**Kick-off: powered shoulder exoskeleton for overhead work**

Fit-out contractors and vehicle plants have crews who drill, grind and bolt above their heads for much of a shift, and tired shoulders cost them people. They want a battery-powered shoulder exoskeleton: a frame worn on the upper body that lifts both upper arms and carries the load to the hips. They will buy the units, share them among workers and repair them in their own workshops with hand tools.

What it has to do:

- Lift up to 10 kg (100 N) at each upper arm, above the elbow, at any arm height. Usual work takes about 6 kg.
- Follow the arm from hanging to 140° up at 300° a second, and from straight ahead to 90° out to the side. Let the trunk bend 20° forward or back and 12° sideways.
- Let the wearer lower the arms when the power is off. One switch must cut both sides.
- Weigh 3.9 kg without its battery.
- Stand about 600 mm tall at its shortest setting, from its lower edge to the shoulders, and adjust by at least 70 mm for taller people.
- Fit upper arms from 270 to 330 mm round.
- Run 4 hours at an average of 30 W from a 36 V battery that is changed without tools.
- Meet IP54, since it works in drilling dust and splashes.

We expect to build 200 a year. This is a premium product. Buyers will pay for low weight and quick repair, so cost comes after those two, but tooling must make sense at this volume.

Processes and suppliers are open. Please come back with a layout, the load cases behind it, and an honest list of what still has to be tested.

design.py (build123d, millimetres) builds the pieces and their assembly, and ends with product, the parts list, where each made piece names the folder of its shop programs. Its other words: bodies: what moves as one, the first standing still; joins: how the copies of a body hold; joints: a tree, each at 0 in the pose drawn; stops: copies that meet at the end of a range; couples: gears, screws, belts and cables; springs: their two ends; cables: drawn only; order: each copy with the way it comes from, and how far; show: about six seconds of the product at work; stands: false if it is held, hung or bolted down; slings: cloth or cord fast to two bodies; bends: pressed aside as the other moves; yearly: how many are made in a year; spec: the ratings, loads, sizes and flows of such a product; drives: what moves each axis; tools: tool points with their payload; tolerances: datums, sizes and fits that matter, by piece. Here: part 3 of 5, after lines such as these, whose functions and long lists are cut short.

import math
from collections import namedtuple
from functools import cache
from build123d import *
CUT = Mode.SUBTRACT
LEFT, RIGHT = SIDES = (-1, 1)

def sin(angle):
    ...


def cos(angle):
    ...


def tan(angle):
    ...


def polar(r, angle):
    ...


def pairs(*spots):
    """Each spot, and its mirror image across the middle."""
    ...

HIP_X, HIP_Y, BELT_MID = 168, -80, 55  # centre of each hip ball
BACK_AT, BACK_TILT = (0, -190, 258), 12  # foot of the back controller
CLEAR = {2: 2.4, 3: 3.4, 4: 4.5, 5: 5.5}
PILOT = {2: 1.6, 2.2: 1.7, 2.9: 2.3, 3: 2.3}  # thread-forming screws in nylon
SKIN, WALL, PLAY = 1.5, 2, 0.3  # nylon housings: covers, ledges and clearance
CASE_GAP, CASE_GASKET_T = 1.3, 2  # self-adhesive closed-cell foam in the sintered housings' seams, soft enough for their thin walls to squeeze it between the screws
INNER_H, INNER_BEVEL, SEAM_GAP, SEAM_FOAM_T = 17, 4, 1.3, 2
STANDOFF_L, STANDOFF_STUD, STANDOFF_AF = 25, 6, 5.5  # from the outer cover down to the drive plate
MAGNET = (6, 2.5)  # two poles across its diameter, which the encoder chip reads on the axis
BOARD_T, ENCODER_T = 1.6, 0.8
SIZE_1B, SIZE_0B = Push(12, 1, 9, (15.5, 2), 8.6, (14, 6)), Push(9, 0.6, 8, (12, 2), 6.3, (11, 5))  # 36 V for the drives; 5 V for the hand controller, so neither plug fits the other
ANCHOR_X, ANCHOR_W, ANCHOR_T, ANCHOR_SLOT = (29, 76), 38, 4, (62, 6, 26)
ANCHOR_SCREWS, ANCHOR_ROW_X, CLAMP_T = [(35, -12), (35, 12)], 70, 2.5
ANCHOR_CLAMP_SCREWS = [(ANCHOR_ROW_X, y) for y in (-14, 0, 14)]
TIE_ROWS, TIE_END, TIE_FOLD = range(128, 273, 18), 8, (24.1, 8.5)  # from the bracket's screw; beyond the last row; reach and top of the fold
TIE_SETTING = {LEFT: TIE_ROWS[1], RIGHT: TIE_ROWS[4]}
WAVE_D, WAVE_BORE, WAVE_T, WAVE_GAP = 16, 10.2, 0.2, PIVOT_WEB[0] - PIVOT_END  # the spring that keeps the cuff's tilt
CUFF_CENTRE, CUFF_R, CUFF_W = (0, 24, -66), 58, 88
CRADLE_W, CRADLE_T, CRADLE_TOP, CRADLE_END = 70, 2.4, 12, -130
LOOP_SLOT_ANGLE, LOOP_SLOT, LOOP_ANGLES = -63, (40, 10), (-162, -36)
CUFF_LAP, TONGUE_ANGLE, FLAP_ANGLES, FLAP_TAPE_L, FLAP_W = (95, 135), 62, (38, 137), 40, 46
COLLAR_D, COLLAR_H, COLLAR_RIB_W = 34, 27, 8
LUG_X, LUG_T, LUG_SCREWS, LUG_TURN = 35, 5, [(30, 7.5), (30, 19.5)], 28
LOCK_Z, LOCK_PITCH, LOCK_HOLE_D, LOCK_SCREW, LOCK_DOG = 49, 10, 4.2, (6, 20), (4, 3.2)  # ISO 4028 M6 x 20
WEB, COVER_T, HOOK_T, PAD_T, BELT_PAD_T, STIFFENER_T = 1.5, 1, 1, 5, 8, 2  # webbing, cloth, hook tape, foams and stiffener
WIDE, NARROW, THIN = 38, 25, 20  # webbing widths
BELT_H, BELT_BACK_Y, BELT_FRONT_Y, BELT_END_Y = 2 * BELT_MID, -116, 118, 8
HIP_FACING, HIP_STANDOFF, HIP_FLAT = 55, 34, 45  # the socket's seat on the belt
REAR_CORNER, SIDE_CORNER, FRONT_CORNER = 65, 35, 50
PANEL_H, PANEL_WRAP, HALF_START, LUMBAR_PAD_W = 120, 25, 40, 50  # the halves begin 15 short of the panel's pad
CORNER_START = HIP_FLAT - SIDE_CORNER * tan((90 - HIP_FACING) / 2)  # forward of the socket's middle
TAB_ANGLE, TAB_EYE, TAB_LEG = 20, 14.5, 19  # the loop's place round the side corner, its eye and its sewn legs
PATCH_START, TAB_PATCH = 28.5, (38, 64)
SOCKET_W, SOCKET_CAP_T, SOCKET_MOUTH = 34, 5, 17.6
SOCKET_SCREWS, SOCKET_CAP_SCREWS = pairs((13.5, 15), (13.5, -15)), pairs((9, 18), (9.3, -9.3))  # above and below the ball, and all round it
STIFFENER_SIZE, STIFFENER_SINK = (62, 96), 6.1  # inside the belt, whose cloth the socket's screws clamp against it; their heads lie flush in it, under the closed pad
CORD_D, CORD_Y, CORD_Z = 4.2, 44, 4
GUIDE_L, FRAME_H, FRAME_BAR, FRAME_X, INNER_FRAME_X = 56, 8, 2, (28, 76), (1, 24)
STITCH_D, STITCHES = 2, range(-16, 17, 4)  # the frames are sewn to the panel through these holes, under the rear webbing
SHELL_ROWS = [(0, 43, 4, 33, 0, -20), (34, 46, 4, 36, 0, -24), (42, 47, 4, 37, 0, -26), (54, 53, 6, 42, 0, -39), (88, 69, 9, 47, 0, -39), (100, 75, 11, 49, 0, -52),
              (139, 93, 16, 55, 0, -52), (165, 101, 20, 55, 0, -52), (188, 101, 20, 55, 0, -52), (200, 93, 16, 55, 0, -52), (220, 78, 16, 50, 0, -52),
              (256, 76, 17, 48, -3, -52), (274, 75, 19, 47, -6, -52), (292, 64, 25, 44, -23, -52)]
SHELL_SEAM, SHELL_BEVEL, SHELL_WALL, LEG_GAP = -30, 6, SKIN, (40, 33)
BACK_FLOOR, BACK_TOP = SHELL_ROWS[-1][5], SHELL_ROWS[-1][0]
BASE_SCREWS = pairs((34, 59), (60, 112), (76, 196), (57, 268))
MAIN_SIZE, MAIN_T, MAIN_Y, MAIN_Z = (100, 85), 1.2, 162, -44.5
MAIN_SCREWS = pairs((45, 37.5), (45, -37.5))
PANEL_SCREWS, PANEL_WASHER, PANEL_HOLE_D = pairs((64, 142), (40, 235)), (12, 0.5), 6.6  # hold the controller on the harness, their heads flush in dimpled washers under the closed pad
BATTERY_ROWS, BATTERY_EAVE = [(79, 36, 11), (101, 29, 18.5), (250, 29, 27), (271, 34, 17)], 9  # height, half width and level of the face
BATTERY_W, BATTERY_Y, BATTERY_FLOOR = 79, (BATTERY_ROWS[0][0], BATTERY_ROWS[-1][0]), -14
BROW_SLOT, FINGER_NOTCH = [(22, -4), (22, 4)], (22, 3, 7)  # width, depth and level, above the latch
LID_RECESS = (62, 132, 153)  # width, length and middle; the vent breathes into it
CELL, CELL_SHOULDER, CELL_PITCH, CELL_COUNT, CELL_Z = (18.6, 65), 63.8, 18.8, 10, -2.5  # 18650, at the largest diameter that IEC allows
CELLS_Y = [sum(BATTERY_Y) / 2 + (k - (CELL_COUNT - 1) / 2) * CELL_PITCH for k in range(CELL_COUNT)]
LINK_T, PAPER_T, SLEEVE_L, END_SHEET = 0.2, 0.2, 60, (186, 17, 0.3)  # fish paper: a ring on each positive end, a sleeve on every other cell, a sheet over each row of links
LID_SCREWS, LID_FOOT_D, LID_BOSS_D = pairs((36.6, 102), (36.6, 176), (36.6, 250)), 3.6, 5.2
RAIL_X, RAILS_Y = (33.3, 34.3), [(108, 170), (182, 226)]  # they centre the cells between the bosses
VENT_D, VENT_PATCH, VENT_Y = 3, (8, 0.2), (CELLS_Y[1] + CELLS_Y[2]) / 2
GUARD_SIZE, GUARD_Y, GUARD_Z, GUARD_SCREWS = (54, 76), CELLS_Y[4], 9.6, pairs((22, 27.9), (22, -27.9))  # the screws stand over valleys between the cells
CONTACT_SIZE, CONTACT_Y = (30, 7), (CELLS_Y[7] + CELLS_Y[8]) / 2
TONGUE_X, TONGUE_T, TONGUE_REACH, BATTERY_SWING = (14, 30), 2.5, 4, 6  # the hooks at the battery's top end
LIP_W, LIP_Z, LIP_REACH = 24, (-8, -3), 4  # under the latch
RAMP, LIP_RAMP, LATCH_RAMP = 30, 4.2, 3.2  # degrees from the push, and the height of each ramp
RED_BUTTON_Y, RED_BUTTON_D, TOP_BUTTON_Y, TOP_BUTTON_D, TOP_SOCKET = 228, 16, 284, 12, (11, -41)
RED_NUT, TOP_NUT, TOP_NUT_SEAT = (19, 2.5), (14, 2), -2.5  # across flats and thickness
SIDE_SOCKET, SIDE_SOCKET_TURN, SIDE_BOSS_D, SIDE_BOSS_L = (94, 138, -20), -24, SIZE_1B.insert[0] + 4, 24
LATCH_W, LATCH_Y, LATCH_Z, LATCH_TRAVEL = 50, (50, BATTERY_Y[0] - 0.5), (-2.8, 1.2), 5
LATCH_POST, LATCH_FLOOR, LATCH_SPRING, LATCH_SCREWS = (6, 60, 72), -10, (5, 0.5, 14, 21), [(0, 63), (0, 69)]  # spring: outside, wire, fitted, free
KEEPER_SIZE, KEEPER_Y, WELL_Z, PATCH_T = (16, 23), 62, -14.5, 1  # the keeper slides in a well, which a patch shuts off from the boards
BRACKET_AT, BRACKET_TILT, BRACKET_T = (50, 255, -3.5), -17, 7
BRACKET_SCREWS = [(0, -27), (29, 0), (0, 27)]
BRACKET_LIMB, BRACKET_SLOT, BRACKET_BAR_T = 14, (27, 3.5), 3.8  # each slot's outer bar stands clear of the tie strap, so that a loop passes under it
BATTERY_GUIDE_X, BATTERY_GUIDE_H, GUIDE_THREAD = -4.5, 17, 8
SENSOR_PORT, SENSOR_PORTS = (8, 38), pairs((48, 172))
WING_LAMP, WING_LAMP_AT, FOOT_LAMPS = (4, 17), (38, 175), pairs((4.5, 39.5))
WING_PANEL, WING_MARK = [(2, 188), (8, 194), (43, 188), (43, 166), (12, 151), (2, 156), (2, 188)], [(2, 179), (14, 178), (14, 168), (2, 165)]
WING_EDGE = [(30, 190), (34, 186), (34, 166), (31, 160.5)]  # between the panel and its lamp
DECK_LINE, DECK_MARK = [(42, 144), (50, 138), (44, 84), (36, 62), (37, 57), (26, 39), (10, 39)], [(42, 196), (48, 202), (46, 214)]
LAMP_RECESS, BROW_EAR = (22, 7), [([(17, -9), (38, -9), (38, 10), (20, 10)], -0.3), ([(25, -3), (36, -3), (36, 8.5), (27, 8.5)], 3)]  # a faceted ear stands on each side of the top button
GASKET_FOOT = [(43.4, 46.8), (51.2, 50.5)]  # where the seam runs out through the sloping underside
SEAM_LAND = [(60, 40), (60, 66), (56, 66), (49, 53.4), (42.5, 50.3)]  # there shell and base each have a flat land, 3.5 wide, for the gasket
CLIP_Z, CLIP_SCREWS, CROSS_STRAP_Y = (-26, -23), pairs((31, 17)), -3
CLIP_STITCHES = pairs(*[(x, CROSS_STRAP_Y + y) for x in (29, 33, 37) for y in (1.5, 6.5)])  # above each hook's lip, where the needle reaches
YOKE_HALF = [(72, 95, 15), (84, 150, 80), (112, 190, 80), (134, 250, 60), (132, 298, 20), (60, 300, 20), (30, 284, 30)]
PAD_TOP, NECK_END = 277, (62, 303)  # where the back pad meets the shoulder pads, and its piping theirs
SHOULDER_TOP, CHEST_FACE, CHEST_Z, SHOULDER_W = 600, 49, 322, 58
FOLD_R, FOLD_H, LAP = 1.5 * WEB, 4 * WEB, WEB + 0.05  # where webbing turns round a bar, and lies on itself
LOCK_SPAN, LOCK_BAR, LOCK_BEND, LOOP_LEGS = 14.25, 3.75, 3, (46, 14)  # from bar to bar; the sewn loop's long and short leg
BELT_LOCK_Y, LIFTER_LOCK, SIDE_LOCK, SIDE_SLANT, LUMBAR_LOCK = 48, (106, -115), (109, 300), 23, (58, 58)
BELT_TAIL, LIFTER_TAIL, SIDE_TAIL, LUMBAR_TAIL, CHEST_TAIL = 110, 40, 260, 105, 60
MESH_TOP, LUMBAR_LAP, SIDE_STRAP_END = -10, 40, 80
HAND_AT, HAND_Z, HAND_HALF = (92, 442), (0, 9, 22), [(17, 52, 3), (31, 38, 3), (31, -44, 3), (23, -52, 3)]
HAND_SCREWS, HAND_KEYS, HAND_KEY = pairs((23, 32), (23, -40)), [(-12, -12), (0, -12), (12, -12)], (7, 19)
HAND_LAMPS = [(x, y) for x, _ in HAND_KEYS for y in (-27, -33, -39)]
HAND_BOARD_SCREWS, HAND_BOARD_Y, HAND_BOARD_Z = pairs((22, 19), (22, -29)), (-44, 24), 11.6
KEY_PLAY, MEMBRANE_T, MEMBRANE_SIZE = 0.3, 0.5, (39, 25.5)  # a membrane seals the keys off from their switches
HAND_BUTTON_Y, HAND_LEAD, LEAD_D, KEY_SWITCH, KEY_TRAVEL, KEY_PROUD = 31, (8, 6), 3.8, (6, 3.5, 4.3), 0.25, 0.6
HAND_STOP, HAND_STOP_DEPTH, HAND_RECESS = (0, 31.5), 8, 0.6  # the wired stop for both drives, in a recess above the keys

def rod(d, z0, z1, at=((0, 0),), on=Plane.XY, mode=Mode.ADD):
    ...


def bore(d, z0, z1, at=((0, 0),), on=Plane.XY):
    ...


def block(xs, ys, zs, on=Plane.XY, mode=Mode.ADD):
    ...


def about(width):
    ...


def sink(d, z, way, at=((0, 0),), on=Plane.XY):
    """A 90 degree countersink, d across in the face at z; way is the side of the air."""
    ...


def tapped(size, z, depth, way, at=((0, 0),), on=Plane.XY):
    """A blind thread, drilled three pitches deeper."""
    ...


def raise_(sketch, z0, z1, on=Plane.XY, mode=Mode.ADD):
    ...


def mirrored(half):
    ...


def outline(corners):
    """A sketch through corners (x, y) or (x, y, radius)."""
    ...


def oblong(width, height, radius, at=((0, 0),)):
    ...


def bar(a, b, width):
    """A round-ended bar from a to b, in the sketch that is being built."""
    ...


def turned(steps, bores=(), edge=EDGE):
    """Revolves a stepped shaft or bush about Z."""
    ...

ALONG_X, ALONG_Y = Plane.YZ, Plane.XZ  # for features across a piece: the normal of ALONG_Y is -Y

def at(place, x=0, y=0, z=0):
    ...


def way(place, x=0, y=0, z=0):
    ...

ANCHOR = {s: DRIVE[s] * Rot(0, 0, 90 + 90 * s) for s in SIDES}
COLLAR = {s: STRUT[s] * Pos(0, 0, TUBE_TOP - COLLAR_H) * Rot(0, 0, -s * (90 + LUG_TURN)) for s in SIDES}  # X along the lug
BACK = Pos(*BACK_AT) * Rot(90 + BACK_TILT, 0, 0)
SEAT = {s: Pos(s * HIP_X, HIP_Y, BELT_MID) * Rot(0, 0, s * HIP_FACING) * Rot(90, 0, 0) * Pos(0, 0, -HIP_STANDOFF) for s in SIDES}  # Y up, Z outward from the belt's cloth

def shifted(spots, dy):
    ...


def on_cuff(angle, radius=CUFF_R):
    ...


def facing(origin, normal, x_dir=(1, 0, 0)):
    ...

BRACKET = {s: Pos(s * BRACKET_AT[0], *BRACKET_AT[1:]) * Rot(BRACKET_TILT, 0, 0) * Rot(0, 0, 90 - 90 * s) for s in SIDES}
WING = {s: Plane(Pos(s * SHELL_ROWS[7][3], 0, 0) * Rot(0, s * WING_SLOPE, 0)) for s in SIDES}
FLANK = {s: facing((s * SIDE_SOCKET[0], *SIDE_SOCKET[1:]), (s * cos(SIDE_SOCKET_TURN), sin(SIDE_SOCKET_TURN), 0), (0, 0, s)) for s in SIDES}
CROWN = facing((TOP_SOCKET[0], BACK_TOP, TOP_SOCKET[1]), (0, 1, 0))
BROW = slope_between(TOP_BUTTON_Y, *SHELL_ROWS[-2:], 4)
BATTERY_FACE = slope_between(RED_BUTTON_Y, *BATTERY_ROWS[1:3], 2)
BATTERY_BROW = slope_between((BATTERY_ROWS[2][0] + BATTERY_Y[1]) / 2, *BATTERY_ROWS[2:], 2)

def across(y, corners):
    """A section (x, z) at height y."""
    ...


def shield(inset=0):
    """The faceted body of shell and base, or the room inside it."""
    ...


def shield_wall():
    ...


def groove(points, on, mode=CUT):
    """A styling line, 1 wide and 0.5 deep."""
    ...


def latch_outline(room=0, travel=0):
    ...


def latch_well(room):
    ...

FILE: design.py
def make_back_shell():
    near, far = BATTERY_Y
    post_w, post_low, post_top = LATCH_POST
    clip_seat = SHELL_ROWS[0][5]
    with BuildPart() as inside:  # battery well, latch bed, legs and bosses
        block(about(BATTERY_W + 4), (near - 2.2, far + 2.9), (BATTERY_FLOOR - SKIN, 1))
        chamfer(inside.faces().sort_by(Axis.Z)[0].edges().sort_by(Axis.Y)[-1], 1.4)  # the top button's nut passes here
        for side in SIDES:
            block([side * (x + grow) for x, grow in zip(TONGUE_X, (-2, 2))], (far, far + TONGUE_REACH + 2), (BATTERY_FLOOR - WALL, 1))
            # the well's flank runs on under the brow, and shuts the step down to the bracket's seat
            block([side * (BATTERY_W / 2 + reach) for reach in (-1, 2)], (far, far + TONGUE_REACH + 3), (BATTERY_FLOOR, 1))
        block(about(LATCH_W + 4), (LATCH_Y[0] - LATCH_TRAVEL - 2, near), (LATCH_Z[0] - WALL, 1))
        block(about(LIP_W + 4), (near - LIP_REACH - 2, near), (LATCH_FLOOR, 1))
        block(about(post_w + 10), (LATCH_Y[0] - LATCH_TRAVEL - 2, near), (LATCH_FLOOR, 1))
        raise_(latch_well(2.5), WELL_Z, 1)
        raise_(oblong(CONTACT_SIZE[0] + 4, CONTACT_SIZE[1] + 4, 2, [(0, CONTACT_Y)]), BATTERY_FLOOR - 5, BATTERY_FLOOR)
        raise_(oblong(LEG_GAP[0] + 2 * SKIN, 2 * (LEG_GAP[1] + SKIN), 5.5), SHELL_SEAM, 1)
        block(about(100), (0, 25 + SKIN), (SHELL_SEAM, clip_seat + SKIN))
        rod(6.5, SHELL_SEAM, 1, BASE_SCREWS + CLIP_SCREWS)
        raise_(outline(mirrored(SEAM_LAND)), SHELL_SEAM, SHELL_SEAM + SKIN)
        rod(TOP_NUT[0] + 3, TOP_NUT_SEAT, 0, on=BROW)
        add(shield(1), mode=Mode.INTERSECT)
    with BuildPart() as pads:  # under the strap brackets, and the socket bosses' run into the wings
        for side in SIDES:
            raise_(bracket_pad(), -15, 0, Plane(BRACKET[side]))
            rod(SIDE_BOSS_D, -SIDE_BOSS_L, 0, on=FLANK[side])
        add(shield(1), mode=CUT)
    with BuildPart() as shell:
        add(shield_wall())
        split(bisect_by=Plane.XY.offset(SHELL_SEAM), keep=Keep.TOP)
        add([inside.part, pads.part])
        for side in SIDES:
            loft([outline([(side * x, y) for x, y in corners]).moved(BROW.offset(z).location) for corners, z in BROW_EAR], ruled=True)
        with BuildPart(mode=CUT):
            for side in SIDES:
                raise_(bracket_pad(), 0, 12, Plane(BRACKET[side]))
        with BuildPart():  # bracket seats, and the socket bosses on the flanks
            for side in SIDES:
                on = Plane(BRACKET[side])
                raise_(bracket_pad(), -WALL, 0, on)
                rod(6.5, -11, 0, BRACKET_SCREWS, on)
                rod(7, -6, 0, [(BATTERY_GUIDE_X, 0)], on)
                rod(SIDE_BOSS_D, 1 - SIZE_1B.length, 0, on=FLANK[side])
        with BuildPart(mode=CUT):  # holes
            for side in SIDES:
                on = Plane(BRACKET[side])
                rod(PILOT[2.9], -9.5, 0, BRACKET_SCREWS, on)
                rod(CLEAR[3], -6, 0, [(BATTERY_GUIDE_X, 0)], on)
                rod(SIZE_1B.ring[0] + 1, 0, 5, on=FLANK[side])
                rod(SIZE_1B.insert[0] + 0.2, -SIZE_1B.insert[1], 0, on=FLANK[side])
                rod(SIZE_1B.thread + 0.6, -SIZE_1B.length - 3, 0, on=FLANK[side])
                raise_(oblong(WING_LAMP[0] + 0.2, WING_LAMP[1] + 0.2, 1, [(side * WING_LAMP_AT[0], WING_LAMP_AT[1])]), -4, 1, WING[side])
            raise_(oblong(SENSOR_PORT[0] + 0.2, SENSOR_PORT[1] + 0.2, SENSOR_PORT[0], SENSOR_PORTS), -4, 1)
            raise_(oblong(6.2, 3.2, 1, FOOT_LAMPS), -4, 1)
            rod(TOP_BUTTON_D + 0.1, -11, 1, on=BROW)
            rod(PILOT[2.9], clip_seat, -10, CLIP_SCREWS)
            rod(PILOT[2.9], SHELL_SEAM, SHELL_SEAM + 11, BASE_SCREWS)
        with BuildPart(mode=CUT):  # the wing panels, and the lines beside the battery
            for side in SIDES:
                for points, on in ((WING_PANEL, WING[side]), (WING_EDGE, WING[side]), (DECK_LINE, Plane.XY), (DECK_MARK, Plane.XY)):
                    groove([(side * x, y) for x, y in points], on, Mode.ADD)
                raise_(outline([(side * x, y) for x, y in WING_MARK]), -0.5, 1, WING[side])
        raise_(oblong(*LAMP_RECESS, 1.5, [(0, FOOT_LAMPS[0][1])]), -0.6, 1, mode=CUT)
        with BuildPart(mode=CUT):
            # battery well
            raise_(oblong(BATTERY_W + 0.8, far - near + 1.7, 4, [(0, (near + far) / 2 + 0.35)]), BATTERY_FLOOR, 15)
            for side in SIDES:
                block([side * (x + grow) for x, grow in zip(TONGUE_X, (-0.4, 0.4))], (far, far + TONGUE_REACH + PLAY), (BATTERY_FLOOR, BATTERY_FLOOR + TONGUE_T + 0.35))
            block(about(LIP_W + 1), (near - LIP_REACH - 0.5, near + 1), (LIP_Z[0] - 0.4, 1))
            raise_(oblong(CONTACT_SIZE[0] + 0.2, CONTACT_SIZE[1] + 0.2, 1, [(0, CONTACT_Y)]), BATTERY_FLOOR - 6, BATTERY_FLOOR)
            # latch bed, slot and spring channel
            raise_(latch_outline(0.4, LATCH_TRAVEL), LATCH_Z[0] - 0.2, 1)
            block(about(post_w + 0.5), (post_low - LATCH_TRAVEL, post_top), (LATCH_FLOOR, 0))
            block(about(post_w + 0.5), (post_low - LATCH_SPRING[2], post_low), (LATCH_FLOOR, LATCH_FLOOR + LATCH_SPRING[0] + 0.8))
            raise_(latch_well(0.5), WELL_Z, LATCH_FLOOR)
            # between and behind the legs
            raise_(oblong(LEG_GAP[0], 2 * LEG_GAP[1], 4), SHELL_SEAM, 1)
            block(about(100), (-1, 25), (SHELL_SEAM, clip_seat))
    return shell.part


def bracket_pad():
    return outline([(-10, -34, 2), (4, -34, 6), (40, 0, 7), (4, 34, 6), (-10, 34, 2)])


def make_back_base():
    rim, board_screws = SHELL_SEAM - CASE_GAP, shifted(MAIN_SCREWS, MAIN_Y)
    with BuildPart() as inside:
        raise_(outline(mirrored(SEAM_LAND)), rim - SKIN, rim)
        rod(10, BACK_FLOOR, SHELL_SEAM + 1.5, BASE_SCREWS)
        add(shield(1), mode=Mode.INTERSECT)
    with BuildPart() as base:
        add(shield_wall())
        split(bisect_by=Plane.XY.offset(rim), keep=Keep.BOTTOM)
        add(inside.part)
        bore(7.5, SHELL_SEAM, SHELL_SEAM + 1.5, BASE_SCREWS)  # these sockets locate the shell
        bore(6.4, BACK_FLOOR, SHELL_SEAM - 3.5, BASE_SCREWS)
        bore(CLEAR[3], BACK_FLOOR, SHELL_SEAM, BASE_SCREWS)
        rod(6, BACK_FLOOR + 1, MAIN_Z, board_screws)
        bore(PILOT[2.2], MAIN_Z - 6, MAIN_Z, board_screws)
        rod(6, BACK_FLOOR + 1, BACK_FLOOR + 10.8, PANEL_SCREWS)
        bore(PILOT[3], BACK_FLOOR, BACK_FLOOR + 9.3, PANEL_SCREWS)
        sink(4.8, BACK_FLOOR, -1, PANEL_SCREWS)
        rod(SIZE_0B.insert[0] + 4, 1 - SIZE_0B.length, -1, on=CROWN)
        bore(SIZE_0B.insert[0] + 0.2, -SIZE_0B.insert[1], 0, on=CROWN)
        bore(SIZE_0B.thread + 0.6, -SIZE_0B.length, 0, on=CROWN)
    return base.part


def make_back_gasket():
    edge = outline(mirrored(GASKET_FOOT + [(half, y) for y, half, *_ in SHELL_ROWS[3:]]))
    with BuildSketch() as opening:
        add(edge)
        offset(amount=-SHELL_WALL - 0.4, kind=Kind.INTERSECTION)
        add(outline(mirrored(SEAM_LAND)), mode=CUT)
    with BuildPart() as gasket:
        raise_(edge, 0, CASE_GASKET_T)
        raise_(opening.sketch, 0, CASE_GASKET_T, mode=CUT)
    return gasket.part


def make_main_board():
    with BuildPart() as board:
        raise_(oblong(*MAIN_SIZE, 4), 0, MAIN_T)
        bore(2.4, 0, MAIN_T, MAIN_SCREWS)
    return board.part


def bracket_slot(end):
    """The middle of a strap slot: X along it, Y across it."""
    (x0, y0), (x1, y1) = end, BRACKET_SCREWS[1]
    return Pos((x0 + x1) / 2, (y0 + y1) / 2) * Rot(0, 0, math.degrees(math.atan2(y1 - y0, x1 - x0)) + 180 * (y0 < 0))


def make_strap_bracket():
    (low, tip, top), (length, width) = BRACKET_SCREWS, BRACKET_SLOT
    with BuildPart() as bracket:
        with BuildSketch(Plane.XY.offset(WEB)):
            bar(low, tip, BRACKET_LIMB)
            bar(top, tip, BRACKET_LIMB)
            Polygon((0, -21), (25, 0), (0, 21), (5, 12), (5, -12), align=None)
        extrude(amount=BRACKET_T - WEB)
        for end in (low, top):
            on = Plane(bracket_slot(end))
            raise_(oblong(length, width, 1), WEB, BRACKET_T, on, CUT)
            block(about(length - 1), (0, BRACKET_LIMB), (WEB, BRACKET_T - BRACKET_BAR_T), on, CUT)
        raise_(outline([(6.5, -10, 1), (17, 0, 1), (6.5, 10, 1)]), BRACKET_T - 3, BRACKET_T, mode=CUT)
        rod(11, 0, WEB, [low, top])
        bore(CLEAR[3], 0, BRACKET_T, BRACKET_SCREWS)
        bore(6, BRACKET_T - 2.5, BRACKET_T, BRACKET_SCREWS)
    return bracket.part


def make_battery_guide():
    with BuildPart() as guide:
        raise_(outline([(-4.9, -12, 1), (0, -12, 2), (5, -5, 2), (5, 5, 2), (0, 12, 2), (-4.9, 12, 1)]), 0, BATTERY_GUIDE_H)
        raise_(oblong(4.4, 12, 2.2, [(-0.5, 0)]), BATTERY_GUIDE_H - 4, BATTERY_GUIDE_H, mode=CUT)
        tapped(3, 0, GUIDE_THREAD, -1)
    return guide.part


def make_foot_clip():
    back, face = CLIP_Z
    low, seat_z = CROSS_STRAP_Y - THIN / 2 - 0.5, SHELL_ROWS[0][5]
    top = low + THIN + 1
    with BuildPart() as clip:
        block(about(82), (top, 24), (back, seat_z))
        for side in SIDES:  # hooks for the cross straps
            raise_(outline([(top, back), (low - 3, back, 3), (low - 3, -14, 3), (low + 9, -14, 1), (low + 9, -17), (low, -17), (low, face), (top, face)]), *sorted((side * 25, side * 41)), ALONG_X)
        raise_(oblong(LEG_GAP[0] - 0.8, 15, 5, [(0, 16)]), back + 1, -4)
        for x in (-11, 0, 11):
            raise_(outline([(x - 5, 16), (x - 1, 11), (x + 5, 11), (x + 1, 16), (x + 5, 21), (x - 1, 21)]), back, 0, mode=CUT)
        bore(STITCH_D, back, face, CLIP_STITCHES)
        bore(CLEAR[3], back, seat_z, CLIP_SCREWS)
        sink(6, back, -1, CLIP_SCREWS)
    return clip.part


def make_latch():
    (low, top), tip = LATCH_Z, LATCH_Y[1]
    post_w, post_low, post_top = LATCH_POST
    with BuildPart() as latch:
        raise_(latch_outline(), low, top)
        raise_(outline([(tip, top), (tip - LATCH_RAMP * tan(RAMP), top), (tip, top - LATCH_RAMP)]), *about(LATCH_W), ALONG_X, CUT)  # the battery's lip pushes it aside
        raise_(oblong(1.6, 19, 0.8, [(3.6 * k, 67) for k in range(-6, 7) if abs(k) > 2]), top - 0.8, top, mode=CUT)
        raise_(oblong(1.6, 9, 0.8, [(3.6 * k, 62) for k in range(-2, 3)]), top - 0.8, top, mode=CUT)
        raise_(oblong(16, 7, 1.5, [(0, 72.5)]), top, top + 1.5)
        block(about(post_w), (post_low, post_top), (LATCH_FLOOR - 0.2, low))
        bore(PILOT[2.2], LATCH_FLOOR - 1, LATCH_FLOOR + 6, LATCH_SCREWS)
    return latch.part


def make_latch_keeper():
    with BuildPart() as keeper:
        raise_(oblong(*KEEPER_SIZE, 3, [(0, KEEPER_Y)]), LATCH_FLOOR - 0.2 - WALL, LATCH_FLOOR - 0.2)
        bore(CLEAR[2], LATCH_FLOOR - 3, LATCH_FLOOR, LATCH_SCREWS)
    return keeper.part


def make_well_patch():
    with BuildPart() as patch:
        raise_(latch_well(2.5), 0, PATCH_T)
    return patch.part


# ======== Battery
LID_TOP_Z, CELLS_TOP = BATTERY_FLOOR + WALL, CELL_Z + CELL[0] / 2 + PAPER_T


def battery_outline(inset=0):
    return oblong(BATTERY_W - 2 * inset, BATTERY_Y[1] - BATTERY_Y[0] - 2 * inset, 4 - inset, [(0, sum(BATTERY_Y) / 2)])


def battery_body(inset=0):
    with BuildPart() as body:
        loft([across(y, mirrored([(BATTERY_W / 2 + 1, LID_TOP_Z), (BATTERY_W / 2 + 1, BATTERY_EAVE - 1.3 * inset), (face - inset / 3, z - 1.1 * inset, 3)])) for y, face, z in BATTERY_ROWS], ruled=True)
        raise_(battery_outline(inset), LID_TOP_Z, 40, mode=Mode.INTERSECT)
    return body.part


def make_battery_case():
    near, tip = BATTERY_Y[0], BATTERY_Y[0] - LIP_REACH
    notch_w, notch_depth, notch_z = FINGER_NOTCH
    with BuildPart() as bosses:
        block(about(notch_w + 2 * SKIN), (near, near + notch_depth + SKIN), (notch_z - SKIN, 30))
        rod(LID_BOSS_D, LID_TOP_Z, 30, LID_SCREWS)
        raise_(oblong(1.5, 7, 0.75, pairs(*[(29.3, y) for y in CELLS_Y[1:-1]])), CELLS_TOP, 30)  # ribs that hold the cells down
        add(battery_body(1), mode=Mode.INTERSECT)
    with BuildPart() as case:
        add(battery_body())
        add(battery_body(SKIN), mode=CUT)
        add(bosses.part)
        block(about(BATTERY_W), BATTERY_Y, (LID_TOP_Z, LID_TOP_Z + CASE_GAP), mode=CUT)
        rod(LID_FOOT_D, LID_TOP_Z, LID_TOP_Z + CASE_GAP, LID_SCREWS)  # these feet set the gasket's squeeze
        bore(PILOT[2], LID_TOP_Z, LID_TOP_Z + 8, LID_SCREWS)
        bore(RED_BUTTON_D + 0.3, -5, 1, on=BATTERY_FACE)
        raise_(oblong(13, 3, 1, [(0, 21)]), -0.6, 1, BATTERY_FACE, CUT)
        for side in SIDES:
            groove([(side * x, y) for x, y in BROW_SLOT], BATTERY_BROW)
        block(about(notch_w), (near - 1, near + notch_depth), (notch_z, 30), mode=CUT)
        raise_(outline([(near + 1, LIP_Z[0]), (tip + LIP_RAMP * tan(RAMP), LIP_Z[0]), (tip, LIP_Z[0] + LIP_RAMP), (tip, LIP_Z[1]), (near + 1, LIP_Z[1])]), *about(LIP_W), ALONG_X)
    return case.part


def cell_beds():
    bore(CELL[0] + 2 * PAPER_T, *about(CELL[1]), [(y, CELL_Z) for y in CELLS_Y], ALONG_X)


def make_battery_lid():
    far = BATTERY_Y[1]
    with BuildPart() as lid:
        raise_(battery_outline(), BATTERY_FLOOR, LID_TOP_Z)
        for side in SIDES:
            block((side * 21, side * 22.5), (BATTERY_Y[0] + WALL + PLAY, far - WALL - PLAY), (LID_TOP_Z, CELL_Z - 5))
            block([side * x for x in TONGUE_X], (far - 1, far + TONGUE_REACH), (BATTERY_FLOOR, LID_TOP_Z))
            block([side * x for x in TONGUE_X], (far + 0.2, far + TONGUE_REACH), (BATTERY_FLOOR, BATTERY_FLOOR + TONGUE_T))
            for rail in RAILS_Y:
                block([side * x for x in RAIL_X], rail, (LID_TOP_Z, CELL_Z - 5))
        cell_beds()
        raise_(oblong(*LID_RECESS[:2], 3, [(0, LID_RECESS[2])]), BATTERY_FLOOR, BATTERY_FLOOR + 0.6, mode=CUT)
        bore(VENT_D, BATTERY_FLOOR, LID_TOP_Z, [(0, VENT_Y)])
        block((0, 30), (CONTACT_Y - 3, CONTACT_Y + 3), (LID_TOP_Z, 0), mode=CUT)
        raise_(oblong(CONTACT_SIZE[0] + 0.2, CONTACT_SIZE[1] + 0.2, 1, [(0, CONTACT_Y)]), BATTERY_FLOOR, LID_TOP_Z, mode=CUT)
        bore(CLEAR[2], BATTERY_FLOOR, LID_TOP_Z, LID_SCREWS)
        sink(4, BATTERY_FLOOR, -1, LID_SCREWS)
    return lid.part


def make_board_carrier():
    screws, (width, length) = shifted(GUARD_SCREWS, GUARD_Y), GUARD_SIZE
    with BuildPart() as carrier:  # holds the guard board on the cells, and keeps its solder tails off them
        raise_(oblong(width, length, 3, [(0, GUARD_Y)]), CELLS_TOP + 0.1, CELLS_TOP + 1.4)
        raise_(oblong(3, length - 10, 1.5, pairs((screws[1][0], GUARD_Y))), CELLS_TOP - 2.8, CELLS_TOP + 1)
        raise_(oblong(2 * screws[1][0], 2.5, 1, [(0, y + CELL_PITCH / 2) for y in CELLS_Y[2:6]]), CELLS_TOP - 2.8, CELLS_TOP + 1)  # ribs in the valleys between the cells
        rod(5.2, CELLS_TOP - 2.8, GUARD_Z, screws)
        cell_beds()
        bore(PILOT[2.2], CELLS_TOP - 2.8, GUARD_Z, screws)
    return carrier.part


def make_battery_gasket():
    with BuildPart() as gasket:
        raise_(battery_outline(), 0, CASE_GASKET_T)
        raise_(battery_outline(SKIN + 0.4), 0, CASE_GASKET_T, mode=CUT)
        rod(LID_FOOT_D + 2.5, 0, CASE_GASKET_T, LID_SCREWS)
        bore(LID_FOOT_D + 0.1, 0, CASE_GASKET_T, LID_SCREWS)
    return gasket.part


def make_guard_board():
    with BuildPart() as board:
        raise_(oblong(*GUARD_SIZE, 3), 0, BOARD_T)
        bore(2.4, 0, BOARD_T, GUARD_SCREWS)
    return board.part


# ======== Hand controller: Y up, Z forward from the shoulder strap
HAND_FLANK = facing((-HAND_HALF[1][0], HAND_BUTTON_Y - 12, 5.2), (-1, 0, 0), (0, 1, 0))
HAND_TOP = facing((HAND_LEAD[0], HAND_HALF[0][1], HAND_LEAD[1] - 1), (0, 1, 0))
MEMBRANE_Z = HAND_BOARD_Z + BOARD_T + KEY_SWITCH[2] + KEY_PLAY


def hand_outline(inset=0):
    with BuildSketch() as sketch:
        add(outline(mirrored([corner[:2] for corner in HAND_HALF])))
        if inset:
            offset(amount=-inset, kind=Kind.INTERSECTION)
    return sketch.sketch

def membrane_outline(inset=0):
    return oblong(*(size - 2 * inset for size in MEMBRANE_SIZE), 3 - inset, [HAND_KEYS[1]])


def hand_body(z0, z1, inset, end, bevel):
    with BuildPart() as body:
        raise_(hand_outline(inset), z0, z1)
        chamfer(body.faces().sort_by(Axis.Z)[end].edges(), bevel)
    return body.part


def make_hand_front():
    _, seam, top = HAND_Z
    with BuildPart() as front:
        add(hand_body(seam + CASE_GAP, top, 0, -1, 4.5))
        add(hand_body(seam, top - WALL, WALL, -1, 3.3), mode=CUT)
        raise_(membrane_outline(), MEMBRANE_Z + MEMBRANE_T, top - WALL)
        raise_(membrane_outline(1.6), MEMBRANE_Z, top - WALL, mode=CUT)
        rod(5.4, seam - 4, top - 1.5, HAND_SCREWS)
        bore(PILOT[2], seam - 4, seam + 4, HAND_SCREWS)
        rod(5.4, HAND_BOARD_Z + BOARD_T, top - 1, HAND_BOARD_SCREWS)
        bore(PILOT[2.2], HAND_BOARD_Z, top - 2, HAND_BOARD_SCREWS)
        raise_(oblong(HAND_KEY[0] + 0.5, HAND_KEY[1] + 0.5, 2, HAND_KEYS), top - WALL, top, mode=CUT)
        bore(3.1, top - WALL, top, HAND_LAMPS)
        raise_(oblong(36, 19, 3, [(0, 30)]), top - HAND_RECESS, top, mode=CUT)
        bore(TOP_BUTTON_D + 0.1, top - WALL, top, [HAND_STOP])
        raise_(oblong(7, 7, 1, [(22, -16)]), top - 0.6, top, mode=CUT)
        groove([(26, 12), (-2, 12), (-20, -3), (-20, -45)], Plane.XY.offset(top))
        groove([(-26, 16), (26, 16)], Plane.XY.offset(top))
    return front.part


def make_hand_back():
    low, seam, _ = HAND_Z
    with BuildPart() as back:
        add(hand_body(low, seam, 0, 0, 1))
        add(hand_body(low + 1.6, seam, WALL, 0, 0.3), mode=CUT)
        rod(8, low + 1, seam - 2.5, HAND_SCREWS)
        bore(5.9, seam - 4, seam, HAND_SCREWS)  # these sockets locate the front
        bore(CLEAR[2], low, seam, HAND_SCREWS)
        sink(4, low, -1, HAND_SCREWS)
        raise_(oblong(12.1, 5.1, 3), -WALL - 1, 1, HAND_FLANK, CUT)
        bore(5.6, -WALL - 1, 1, on=HAND_TOP)
    return back.part


def make_key():
    top = HAND_Z[2]
    with BuildPart() as key:
        rod(4, MEMBRANE_Z + MEMBRANE_T, top - WALL)
        raise_(oblong(HAND_KEY[0] + 2.5, HAND_KEY[1] + 2.5, 2), top - WALL - 1, top - WALL)
        raise_(oblong(*HAND_KEY, 1.8), top - WALL, top + KEY_PROUD)
        chamfer(key.faces().sort_by(Axis.Z)[-1].edges(), 0.4)
    return key.part


def make_key_membrane():
    with BuildPart() as membrane:
        raise_(membrane_outline(), 0, MEMBRANE_T)
    return membrane.part


def make_hand_gasket():
    with BuildPart() as gasket:
        raise_(hand_outline(), 0, CASE_GASKET_T)
        raise_(hand_outline(WALL), 0, CASE_GASKET_T, mode=CUT)
    return gasket.part


def make_hand_board():
    with BuildPart() as board:
        raise_(oblong(53, HAND_BOARD_Y[1] - HAND_BOARD_Y[0], 2, [(0, sum(HAND_BOARD_Y) / 2)]), 0, BOARD_T)
        raise_(oblong(16, 18, 2, pairs((27, -44))), 0, BOARD_T, mode=CUT)
        bore(2.4, 0, BOARD_T, HAND_BOARD_SCREWS)
    return board.part


# ======== Straps and pads, cut flat and drawn as they lie on the wearer
# A strip starts at its origin along +X and curves in XY; its edges lie at two heights in Z.
# runs: (length, degrees turned, lower edge, upper edge); holes: (distance along, height)
STRAP_HOLE = 3.2
Strip = namedtuple("Strip", "place thickness edges runs holes", defaults=[()])


def route(place, thickness, nodes, holes=()):
    """The strip through nodes (x, y, bend radius, lower edge, upper edge) of a plane; holes are points in space."""
    points = [Vector(*node[:2]) for node in nodes]
    legs = [b - a for a, b in zip(points, points[1:])]
    headings = [math.degrees(math.atan2(leg.Y, leg.X)) for leg in legs]
    turns = [0] + [(b - a + 180) % 360 - 180 for a, b in zip(headings, headings[1:])] + [0]
    cuts = [node[2] * tan(abs(turn) / 2) for node, turn in zip(nodes, turns)]
    runs, starts = [], []
    for k, leg in enumerate(legs):
        def edges(distance):
            return [a + (b - a) * distance / leg.length for a, b in zip(nodes[k][3:], nodes[k + 1][3:])]

        if cuts[k] > 1e-6:
            runs.append((nodes[k][2] * math.radians(abs(turns[k])), turns[k], *edges(cuts[k])))
        starts.append(sum(run[0] for run in runs) - cuts[k])
        runs.append((leg.length - cuts[k] - cuts[k + 1], 0, *edges(leg.length - cuts[k + 1])))
    spots = []
    for hole in (at(place.inverse(), *hole) for hole in holes):
        flat = Vector(hole.X, hole.Y)
        k = min(range(len(legs)), key=lambda k: (flat - points[k]).length + (flat - points[k + 1]).length - legs[k].length)
        spots.append((starts[k] + (flat - points[k]).length, hole.Z))
    return Strip(place * Pos(points[0]) * Rot(0, 0, headings[0]), thickness, nodes[0][3:], runs, spots)


def along_run(length, turn, distance):
    if not turn:
        return Pos(distance, 0)
    radius, angle = length / math.radians(turn), turn * distance / length
    return Pos(radius * sin(angle), radius * (1 - cos(angle))) * Rot(0, 0, angle)


def along_strip(strip, distance):
    here = Location()
    for length, turn, *_ in strip.runs:
        if distance <= length:
            break
        here, distance = here * along_run(length, turn, length), distance - length
    return here * along_run(length, turn, distance)


def strip_part(strip):
    def section(place, low, high):
        return Face.make_rect(strip.thickness, high - low).moved(place * Pos(0, 0, (low + high) / 2) * Plane.YZ.location)

    here, before = Location(), strip.edges
    with BuildPart() as part:
        for length, turn, *after in strip.runs:
            if turn and math.dist(before, after) < 1e-6:
                centre = at(here, 0, length / math.radians(turn))
                revolve(section(here, *after), Axis(centre, (0, 0, turn)), abs(turn))
            else:
                count = 3 + round(abs(turn) / 12) if turn else 1
                loft([section(here * along_run(length, turn, length * k / count), *(a + (b - a) * k / count for a, b in zip(before, after))) for k in range(count + 1)])
            here, before = here * along_run(length, turn, length), after
        for distance, height in strip.holes:
            bore(STRAP_HOLE, *about(2 * strip.thickness), [(0, height)], Plane(along_strip(strip, distance) * Plane.XZ.location))
    return part.part


# Webbing is cut straight from the roll. It runs both ways from its origin along X, and Z is its normal; holes: (along, across)
# A step is so far straight, and then a bend toward Z, whose line may be skewed from the square.
Webbing = namedtuple("Webbing", "place width ahead behind holes", defaults=[(), ()])
Step = namedtuple("Step", "straight turn radius skew", defaults=[0, FOLD_R, 0])


def step_length(step):
    return step.straight + step.radius * math.radians(abs(step.turn)) / cos(step.skew)


def length_of(steps):
    return sum(map(step_length, steps))


def round_bend(step, share=1):
    angle, radius = share * step.turn, math.copysign(step.radius, step.turn)
    drift = radius * math.radians(angle) * tan(step.skew)
    return Pos(step.straight, 0) * Rot(0, 0, step.skew) * Pos(radius * sin(angle), -drift, radius * (1 - cos(angle))) * Rot(0, -angle, 0) * Rot(0, 0, -step.skew)


def along_steps(steps, distance=math.inf, across=0):
    """The place on the webbing of a point of its blank."""
    here = Location()
    for step in steps:
        into = distance + across * tan(step.skew) - step.straight
        if into < step_length(step) - step.straight:
            return here * Pos(distance, across) if into < 0 else here * round_bend(step, into / (step_length(step) - step.straight)) * Pos(-across * tan(step.skew), across)
        here, distance = here * round_bend(step), distance - step_length(step)
    return here


def turned_back(reach, over, height=FOLD_H, slope=45):
    """Steps round a bar so far ahead, back over it, and down on to the webbing itself."""
    fall = (height - LAP - 2 * FOLD_R * (1 - cos(slope))) / sin(slope)
    return [Step(reach - FOLD_R, 90), Step(height - 2 * FOLD_R, 90), Step(over, slope), Step(fall, -slope)]


def doubled(steps, fold, length):
    """A fold behind the origin, and the tail that comes back from it and lies on the steps ahead."""
    tail = list(fold)
    for k, (straight, turn, radius, skew) in enumerate(steps):
        bend, end = along_steps(steps[:k]) * Pos(straight, 0) * Rot(0, 0, skew), Rot(0, 0, 180) * along_steps(tail)
        step = Step(-at(bend.inverse() * end).X / cos(skew), -turn, radius - math.copysign(LAP, turn), -skew)
        if not turn or step_length(step) > length:
            break
        tail, length = tail + [step], length - step_length(step)
    return tail + [Step(length)]


def webbing_end(width, steps, holes):
    """The webbing on one side of its origin."""
    def section(place, skew):
        return Face.make_rect(width / cos(skew), WEB).moved(place * Rot(0, 0, skew) * Plane.YZ.location)

    here, half, before = Location(), width / 2, 0
    with BuildPart() as end:
        for step in steps:
            after, count = half * tan(step.skew), 3 + round(abs(step.turn) / 12)
            raise_(outline([(before, -half), (step.straight + after, -half), (step.straight - after, half), (-before, half)]), *about(WEB), Plane(here))
            if step.skew:
                loft([section(here * round_bend(step, k / count), step.skew) for k in range(count + 1)])
            elif step.turn:
                revolve(section(here * Pos(step.straight, 0), 0), Axis(at(here, step.straight, 0, math.copysign(step.radius, step.turn)), way(here, 0, -step.turn)), abs(step.turn))
            here, before = here * round_bend(step), after
        for x, y in holes:
            if x > -STRAP_HOLE:
                bore(STRAP_HOLE, *about(2 * WEB), on=Plane(along_steps(steps, x, y)))
    return end.part


def webbing_part(band):
    with BuildPart() as part:
        add(webbing_end(band.width, band.ahead, band.holes))
        if band.behind:
            add(webbing_end(band.width, band.behind, [(-x, -y) for x, y in band.holes]).moved(Rot(0, 0, 180)))
    return part.part


def face_of(place, origin, x_dir, normal):
    return Plane(at(place, *origin), x_dir=way(place, *x_dir), z_dir=way(place, *normal)).location


def waist(rise):
    """The belt's right half, so far outside its cloth: the rear corner, the socket's seat, the side corner."""
    seat = at(SEAT[RIGHT], 0, 0, rise)
    along = Vector(*polar(1, HIP_FACING))
    rear = seat + along * ((BELT_BACK_Y - rise - seat.Y) / along.Y)
    side = seat + along * (HIP_FLAT + rise * tan((90 - HIP_FACING) / 2))
    return (rear.X, rear.Y, REAR_CORNER + rise), lambda distance: tuple(seat + along * distance)[:2], (side.X, side.Y, SIDE_CORNER + rise)


def both_halves(half):
    return [(-x, *rest) for x, *rest in reversed(half)] + half


def belt_half(rise, thickness, holes=()):
    rear, seat, side = waist(rise)
    nodes = [(HALF_START, rear[1], 0, 0, BELT_H), (*rear, 0, BELT_H), (*seat(STIFFENER_SIZE[0] / 2), 0, 0, BELT_H), (*side, 5, BELT_H - 5), (side[0], BELT_END_Y - 8, 0, 16, BELT_H - 16),
             (side[0], BELT_END_Y, 0, 32, BELT_H - 32)]
    return route(Location(), thickness, nodes, [at(SEAT[RIGHT], x, y, rise) for x, y in holes])


def belt_panel():
    x, y, radius = waist(COVER_T / 2)[0]
    lead = radius * tan(PANEL_WRAP / 2)
    corner, (dx, dy) = x - radius * tan(HIP_FACING / 2) + lead, polar(lead + 1, PANEL_WRAP)
    return route(Location(), COVER_T, both_halves([(corner, y, radius, 0, PANEL_H), (corner + dx, y + dy, 0, 0, PANEL_H)]))


def rear_webbing():
    """It does not stretch: it runs through the outer frames, and bears the belt's tension when the cords are let out, as drawn."""
    edges = about(WIDE)
    rear, seat, _ = waist(WEB / 2)
    y = rear[1] - COVER_T - FRAME_BAR
    corner = seat((y - seat(0)[1]) / sin(HIP_FACING))
    half = [(15, y - 5.2, 8, *edges), (26, y, 4, *edges), (*corner, rear[2] - 3, *edges), (*seat(-SOCKET_W / 2 - 4.5), 0, *edges)]
    return route(Pos(0, 0, BELT_MID), WEB, both_halves(half))


# Side-release buckles: webbing, width, height, length, socket, slot, bar, wall, mouth
BELT_BUCKLE, CHEST_BUCKLE = (38, 43.5, 8.5, 63, 41, 4, 4, 1.5, 7.5), (25, 31, 8, 49, 31, 3.5, 3.2, 1.4, 6)
BELT_RISE, CHEST_RISE = 3.2, 4.4  # of each buckle's middle plane over its webbing
CHEST_STRAP_Z, CHEST_STRAP_X = 374, HAND_AT[0] + 20
YOKE_Z = BACK_FLOOR - COVER_T  # between the back panel and its pad
UPRIGHT = Plane.YZ.location
BELT_INSIDE = waist(-COVER_T - WEB / 2)[2][0]  # webbing is sewn in between cloth and pad

# Where the ladder locks lie: the strap leaves along X, and the loop the other way
BELT_SLIDER = face_of(Location(), (BELT_INSIDE, BELT_LOCK_Y, BELT_MID), (0, 1, 0), (1, 0, 0))
LIFTER_SLIDER = {s: face_of(Location(), (s * LIFTER_LOCK[0], LIFTER_LOCK[1], SHOULDER_TOP + WEB / 2), (-s * 0.1, -1, 0), (0, 0, 1)) for s in SIDES}
SIDE_SLIDER = {s: face_of(Location(), (s * SIDE_LOCK[0], CHEST_FACE + WEB / 2, SIDE_LOCK[1]), (s * sin(SIDE_SLANT), 0, -cos(SIDE_SLANT)), (0, 1, 0)) for s in SIDES}
LUMBAR_SLIDER = {s: face_of(BACK, (s * LUMBAR_LOCK[0], LUMBAR_LOCK[1], YOKE_Z - WEB / 2), (0, -1, 0), (0, 0, 1)) for s in SIDES}
LOCK_FOLD = turned_back(LOCK_BEND, LOCK_BAR - WEB)


def lock_loop(width):
    return Webbing(Pos(-LOCK_SPAN, 0), width, LOCK_FOLD + [Step(LOOP_LEGS[1])], [Step(LOOP_LEGS[0])])


def buckle_loop(buckle, distance, rise):
    """Round the end bar of a buckle whose middle lies so far ahead, and back to be sewn down."""
    length, bar_w = buckle[3], buckle[6]
    return turned_back(distance - length / 2 + bar_w + WEB / 2, bar_w + 0.5, rise + FOLD_H / 2) + [Step(20)]


def front_webbing():
    steps = [Step(BELT_FRONT_Y - BELT_LOCK_Y - FRONT_CORNER, -90, FRONT_CORNER), *buckle_loop(BELT_BUCKLE, BELT_INSIDE - FRONT_CORNER, BELT_RISE)]
    return Webbing(BELT_SLIDER, WIDE, steps, doubled(steps[:1], LOCK_FOLD, BELT_TAIL))


def on_chest(side):
    return face_of(Location(), (side * CHEST_STRAP_X, CHEST_FACE + WEB / 2, CHEST_STRAP_Z), (-side, 0, 0), (0, 1, 0))


def chest_strap():
    """It runs through both slots of the buckle's plug, which holds it as a ladder lock does."""
    *_, length, _, slot, bar_w, _, _ = CHEST_BUCKLE
    reach = CHEST_STRAP_X - length / 2 + 2 * bar_w + 1.5 * slot
    return Webbing(on_chest(RIGHT), NARROW, turned_back(reach, bar_w + slot - 2 * FOLD_R, CHEST_RISE + 4, 90) + [Step(CHEST_TAIL)])


def on_yoke(height, rise):
    return tuple(at(BACK, 0, height, YOKE_Z - rise))[1:]


def shoulder_layer(side, depth, thickness, start):
    """Over the shoulder from so high up the back; depth is its middle under the strap's outer face."""
    def edges(x, width=SHOULDER_W):
        return side * x - width / 2, side * x + width / 2

    (y, z), top, front = on_yoke(start, depth), SHOULDER_TOP - depth, CHEST_FACE - depth
    nape = y - (top - z) * tan(BACK_TILT)
    return route(UPRIGHT, thickness, [(y, z, 0, *edges(78 + (start - 245) * 0.18)), (nape, top, 46 - depth, *edges(94)), (front, top, 102 - depth, *edges(100)),
                                      (front, CHEST_Z + 25, 0, *edges(HAND_AT[0])), (front, CHEST_Z, 0, *edges(HAND_AT[0] + 7, 34))])


def shoulder_strap(side):
    return shoulder_layer(side, COVER_T / 2, COVER_T, 245)


def shoulder_pad(side):
    return shoulder_layer(side, COVER_T + PAD_T / 2, PAD_T, PAD_TOP + 0.5)


def lumbar_mesh():
    """From the lumbar panel up to the two lumbar straps."""
    y, (top_y, top_z) = BELT_BACK_Y - 1.5 * COVER_T, on_yoke(MESH_TOP, WEB + COVER_T / 2)
    return route(UPRIGHT, COVER_T, [(y, PANEL_H - 15, 0, *about(134)), (y, top_z - (y - top_y) / tan(BACK_TILT), 200, *about(156)), (top_y, top_z, 0, *about(146))])


def lumbar_strap():
    steps = [Step(LUMBAR_LOCK[1] - MESH_TOP + LUMBAR_LAP)]
    return Webbing(Location(), NARROW, steps, doubled(steps, LOCK_FOLD, LUMBAR_TAIL))


def side_strap(side):
    """From its lock on the chest, round the ribs, down to the belt; its tail hangs free."""
    radius = 40
    ribs = Step((BELT_INSIDE - radius - SIDE_LOCK[0]) / sin(SIDE_SLANT), -90, radius, side * (SIDE_SLANT - 90))
    return Webbing(SIDE_SLIDER[side], NARROW, [ribs, Step((SIDE_LOCK[1] - SIDE_STRAP_END) / cos(SIDE_SLANT) - step_length(ribs))], LOCK_FOLD + [Step(SIDE_TAIL)])


# How the straps lie between their ends: (straight, turn, skew)
TIE_LIE = {LEFT: [(12, -42, 9), (20.8, 73.9, -38), (32.8, 35.4, 25)], RIGHT: [(19, -39, -28), (24.1, 72.6, 30), (101.6, 41.3, -21)]}
CROSS_LIE = {LEFT: [(19.6, 39.1, 37), (65.1, -74.4, 5), (28.2, 21.9, -36)], RIGHT: [(17.6, -4.3, 8), (69, 35.6, -69), (26.2, -54.8, -28)]}
LIFTER_LIE = [(33, -39, 24.4), (33.6, 57.7, -64.7), (32.2, -85.7, -22.2)]
TIE_Z, CROSS_DROOP, CROSS_LENGTH, LIFTER_LENGTH, LIFTER_LAP = -INNER_H - ANCHOR_T - WEB / 2, 22, 223.5, 185.6, 20


def lying(lie, radius, length):
    steps = [Step(straight, turn, radius, skew) for straight, turn, skew in lie]
    return steps + [Step(length - length_of(steps))]


def tie_strap(side):
    setting, fold = TIE_SETTING[side], turned_back(*TIE_FOLD)
    steps = lying(TIE_LIE[side], 12, setting + 15)
    tail = doubled(steps, fold, TIE_ROWS[-1] + TIE_END - setting - length_of(fold))
    holes = [(setting, 0)] + [(setting - row, y) for row in TIE_ROWS for _, y in ANCHOR_CLAMP_SCREWS]
    return Webbing(face_of(ANCHOR[side], (ANCHOR_ROW_X, 0, TIE_Z), (1, 0, 0), (0, 0, -1)), WIDE, steps, tail, holes)


def lifter_strap(side):
    """Its end goes down through the bracket's slot, back under the bar, and is sewn to itself."""
    *steps, last = lying([(straight, turn, side * skew) for straight, turn, skew in LIFTER_LIE], 10, LIFTER_LENGTH)
    loop = turned_back(last.straight, BRACKET_LIMB / 2 - FOLD_R + 0.5, BRACKET_BAR_T + LAP)
    return Webbing(LIFTER_SLIDER[side], NARROW, steps + [step._replace(turn=-step.turn) for step in loop] + [Step(LIFTER_LAP)], doubled(steps, LOCK_FOLD, LIFTER_TAIL))


def cross_strap(side):
    """Both are cut alike. They are tacked into the foot clip's hooks, and sewn together in a lap of 40 between them; the slacker one bows."""
    lug = face_of(COLLAR[side], (LUG_SCREWS[0][0], side * (LUG_T + WEB) / 2, COLLAR_H / 2), (cos(CROSS_DROOP), 0, -sin(CROSS_DROOP)), (0, side, 0))
    holes = [tuple(at(lug.inverse() * COLLAR[side], x, 0, z))[:2] for x, z in LUG_SCREWS]
    return Webbing(lug, THIN, lying(CROSS_LIE[side], 15, CROSS_LENGTH), [Step(6)], holes)


def cuff_layer(depth, thickness, start, arcs, width):
    """Arcs (radius, turn) about the cuff's axis, and a layer whose middle lies so far outside them."""
    edges = about(width)
    runs = [((radius + depth) * math.radians(turn), turn, *edges) for radius, turn in arcs]
    return Strip(on_cuff(start, CUFF_R + depth) * Rot(0, 0, 90) * Rot(-90, 0, 0) * Pos(-1, 0), thickness, edges, [(1, 0, *edges), *runs])


def joggle(radius, rise, bend):
    """Two arcs that lead from a circle on to one so much larger; backward, they lead in again."""
    near, far = radius + bend, radius + rise - bend
    out, span = (math.degrees(math.acos((near**2 + a**2 - b**2) / (2 * near * a))) for a, b in ((2 * bend, far), (far, 2 * bend)))
    return [(-bend, -out), (bend, out + span)]


def then_round(arcs, radius, turn):
    """One more arc, until all have turned so far."""
    return arcs + [(radius, turn - sum(arc[1] for arc in arcs))]


def cuff_wrap(depth, thickness):
    start, end = CUFF_LAP
    tongue = CUFF_R - COVER_T - PAD_T - 0.1
    arcs = [(CUFF_R, 360 + TONGUE_ANGLE - start), *joggle(tongue, CUFF_R - tongue, 25)[::-1]]
    return cuff_layer(depth, thickness, start, then_round(arcs, tongue, 360 + end - start), CUFF_W)


def cuff_loop():
    start, end = LOOP_ANGLES
    step = joggle(CUFF_R, CRADLE_T + 0.05, 4)
    arcs = then_round([(CUFF_R, CRADLE_END - 6 - start), *step], CUFF_R + CRADLE_T + 0.05, LOOP_SLOT_ANGLE - 4 - start)
    return cuff_layer(WEB / 2, WEB, start, then_round(arcs + step[::-1], CUFF_R, end - start), WIDE)


def cuff_flap(depth, thickness, start):
    return cuff_layer(depth, thickness, start, [(CUFF_R, FLAP_ANGLES[1] - start)], FLAP_W)


def hook_tape():
    """It lies round the belt's side corner."""
    length, edges, radius = TAB_PATCH[0], about(TAB_PATCH[1]), SIDE_CORNER + HOOK_T / 2
    flat, corner = CORNER_START - PATCH_START, radius * math.radians(90 - HIP_FACING)
    return Strip(Pos(PATCH_START, 0, HOOK_T / 2) * Rot(-90, 0, 0), HOOK_T, edges, [(flat, 0, *edges), (corner, 90 - HIP_FACING, *edges), (length - flat - corner, 0, *edges)])


def tab_loop():
    """Its eye holds both parts of the cord, and its legs are sewn forward along the hook tape, which they pull in shear."""
    steps = [Step(1, HIP_FACING + TAB_ANGLE - 90, SIDE_CORNER + HOOK_T + WEB / 2)]
    steps += [Step(TAB_LEG - length_of(steps))]
    return Webbing(Pos(0, 0, HOOK_T + WEB / 2), THIN, steps, doubled(steps, turned_back(TAB_EYE, CORD_D + 1.3), TAB_LEG))


STRIPS = {"Belt pad": belt_half(-COVER_T - BELT_PAD_T / 2, BELT_PAD_T), "Belt cover": belt_half(-COVER_T / 2, COVER_T, SOCKET_SCREWS), "Belt panel": belt_panel(),
          "Hook tape": hook_tape(), "Tab loop": tab_loop(),
          "Rear webbing": rear_webbing(), "Front webbing": front_webbing(), "Belt loop": lock_loop(WIDE), "Lock loop": lock_loop(NARROW), "Lumbar mesh": lumbar_mesh(), "Lumbar strap": lumbar_strap(),
          "Chest webbing": Webbing(on_chest(LEFT), NARROW, buckle_loop(CHEST_BUCKLE, CHEST_STRAP_X, CHEST_RISE)), "Chest strap": chest_strap(),
          "Cuff band": cuff_wrap(-COVER_T / 2, COVER_T), "Cuff pad": cuff_wrap(-COVER_T - PAD_T / 2, PAD_T), "Cuff loop": cuff_loop(),
          "Cuff flap": cuff_flap(HOOK_T + COVER_T / 2, COVER_T, FLAP_ANGLES[0]), "Cuff tape": cuff_flap(HOOK_T / 2, HOOK_T, FLAP_ANGLES[1] - math.degrees((FLAP_TAPE_L - 1) / (CUFF_R + HOOK_T / 2)))}
HAND_OF = {LEFT: "Left", RIGHT: "Right"}
for kind in (shoulder_strap, shoulder_pad, side_strap, tie_strap, lifter_strap, cross_strap):
    STRIPS |= {f"{HAND_OF[s]} {kind.__name__.replace('_', ' ')}": kind(s) for s in SIDES}


@cache
def make_strip(name):
    return (webbing_part if isinstance(STRIPS[name], Webbing) else strip_part)(STRIPS[name])


def make_lumbar_pad():
    return make_pad(LUMBAR_PAD_W, BELT_H, 0, BELT_PAD_T, 6)


def make_back_panel():
    with BuildPart() as panel:
        raise_(outline(mirrored(YOKE_HALF)), 0, COVER_T)
        bore(PANEL_HOLE_D, 0, COVER_T, PANEL_SCREWS)
    return panel.part


def make_back_pad():
    with BuildPart() as pad:
        raise_(outline(mirrored(YOKE_HALF[:4] + [(YOKE_HALF[4][0], PAD_TOP, 8)])), 0, PAD_T)
    return pad.part


# ======== Bought parts
def make_bush(d, outside, z0, z1):
    with BuildPart() as bush:
        rod(outside, z0, z1)
        if d:
            bore(d, z0, z1)
    return bush.part


def make_inner_ring(d, outside, width):
    return make_bush(d, d + 0.32 * (outside - d), 0, width)


def make_outer_ring(d, outside, width):
    with BuildPart() as ring:
        turned([(outside, 0, width)], [(d + 0.37 * (outside - d), 0, width)], 0.3)
    return ring.part


def make_pin(d, length):
    with BuildPart() as pin:
        turned([(d, 0, length)], edge=d / 10)
    return pin.part


def make_magnet():
    with BuildPart() as magnet:
        turned([(MAGNET[0], 0, MAGNET[1])], edge=0.15)
    return magnet.part


def make_pad(width, length, z0, z1, radius=1):
    with BuildPart() as pad:
        raise_(oblong(width, length, radius), z0, z1)
    return pad.part


@cache
def make_screw(name):
    """A screw by its standard name; the origin is the face that bears on the work, or the top of a countersunk or headless screw."""
    kind, size = name.split()
    d, length = (float(figure) for figure in size.lstrip("M").split("x"))
    tip = [(0, -length), (0.38 * d, -length), (d / 2, 0.12 * d - length)] if kind.startswith("ISO") else [(0, -length), (0.1 * d, -length), (d / 2, 0.8 * d - length)]
    head = {"ISO4762": [(d / 2, 0), (0.875 * d, 0), (0.875 * d, 0.9 * d), (0.8 * d, d), (0, d)],
            "ISO7380": [(d / 2, 0), (0.95 * d, 0), (0.95 * d, 0.1 * d), (0.75 * d, 0.35 * d), (0.4 * d, 0.55 * d), (0, 0.55 * d)],
            "ISO7045": [(d / 2, 0), (d, 0), (d, 0.35 * d), (0.6 * d, 0.8 * d), (0, 0.8 * d)],
            "TAPPING": [(d / 2, 0), (0.95 * d, 0), (0.95 * d, 0.45 * d), (0.62 * d, 0.83 * d), (0, 0.83 * d)],
            "ISO10642": [(d / 2, -0.62 * d), (1.12 * d, 0), (0, 0)],
            "ISO4026": [(d / 2, 0), (0, 0)],
            "WOOD": [(d / 2, -0.5 * d), (d, 0), (0, 0)]}[kind]
    top = head[-1][1]
    with BuildPart() as screw:
        revolve(outline(tip + head).moved(Plane.XZ.location), axis=Axis.Z)
        with BuildSketch(Plane.XY.offset(top)):
            RegularPolygon(0.37 * d, 6)
        extrude(amount=-0.4 * d, mode=CUT)
    return screw.part


def make_wave_washer():
    wave = (WAVE_GAP - WAVE_T) / 2
    rims = [Edge.make_spline([(*polar(d / 2, angle), wave + wave * cos(3 * angle)) for angle in range(0, 360, 10)], periodic=True) for d in (WAVE_BORE, WAVE_D)]
    with BuildPart() as washer:
        extrude(Face.make_surface_from_curves(*rims), amount=WAVE_T, dir=(0, 0, 1))
    return washer.part


def make_dimpled_washer():
    (outside, sheet), head = PANEL_WASHER, 3
    slant = sheet * math.sqrt(2)
    with BuildPart() as washer:
        section = [(head, sheet), (outside / 2, sheet), (outside / 2, 0), (head + slant - sheet, 0), (CLEAR[3] / 2 + slant / 2, sheet - head + CLEAR[3] / 2 - slant / 2), (CLEAR[3] / 2, sheet - head + CLEAR[3] / 2)]
        revolve(outline(section).moved(Plane.XZ.location), axis=Axis.Z)
    return washer.part


def make_standoff():
    with BuildPart() as standoff:
        with BuildSketch():
            RegularPolygon(STANDOFF_AF / 2, 6, major_radius=False, rotation=30)
        extrude(amount=STANDOFF_L)
        bore(3, STANDOFF_L - STANDOFF_STUD, STANDOFF_L)
        turned([(3, -STANDOFF_STUD, 0.5)], edge=0.3)
    return standoff.part


def make_lock_screw():
    with BuildPart() as screw:
        turned([(LOCK_DOG[0], 0, LOCK_DOG[1]), (LOCK_SCREW[0], LOCK_DOG[1], LOCK_SCREW[1])], edge=0.3)
    return screw.part
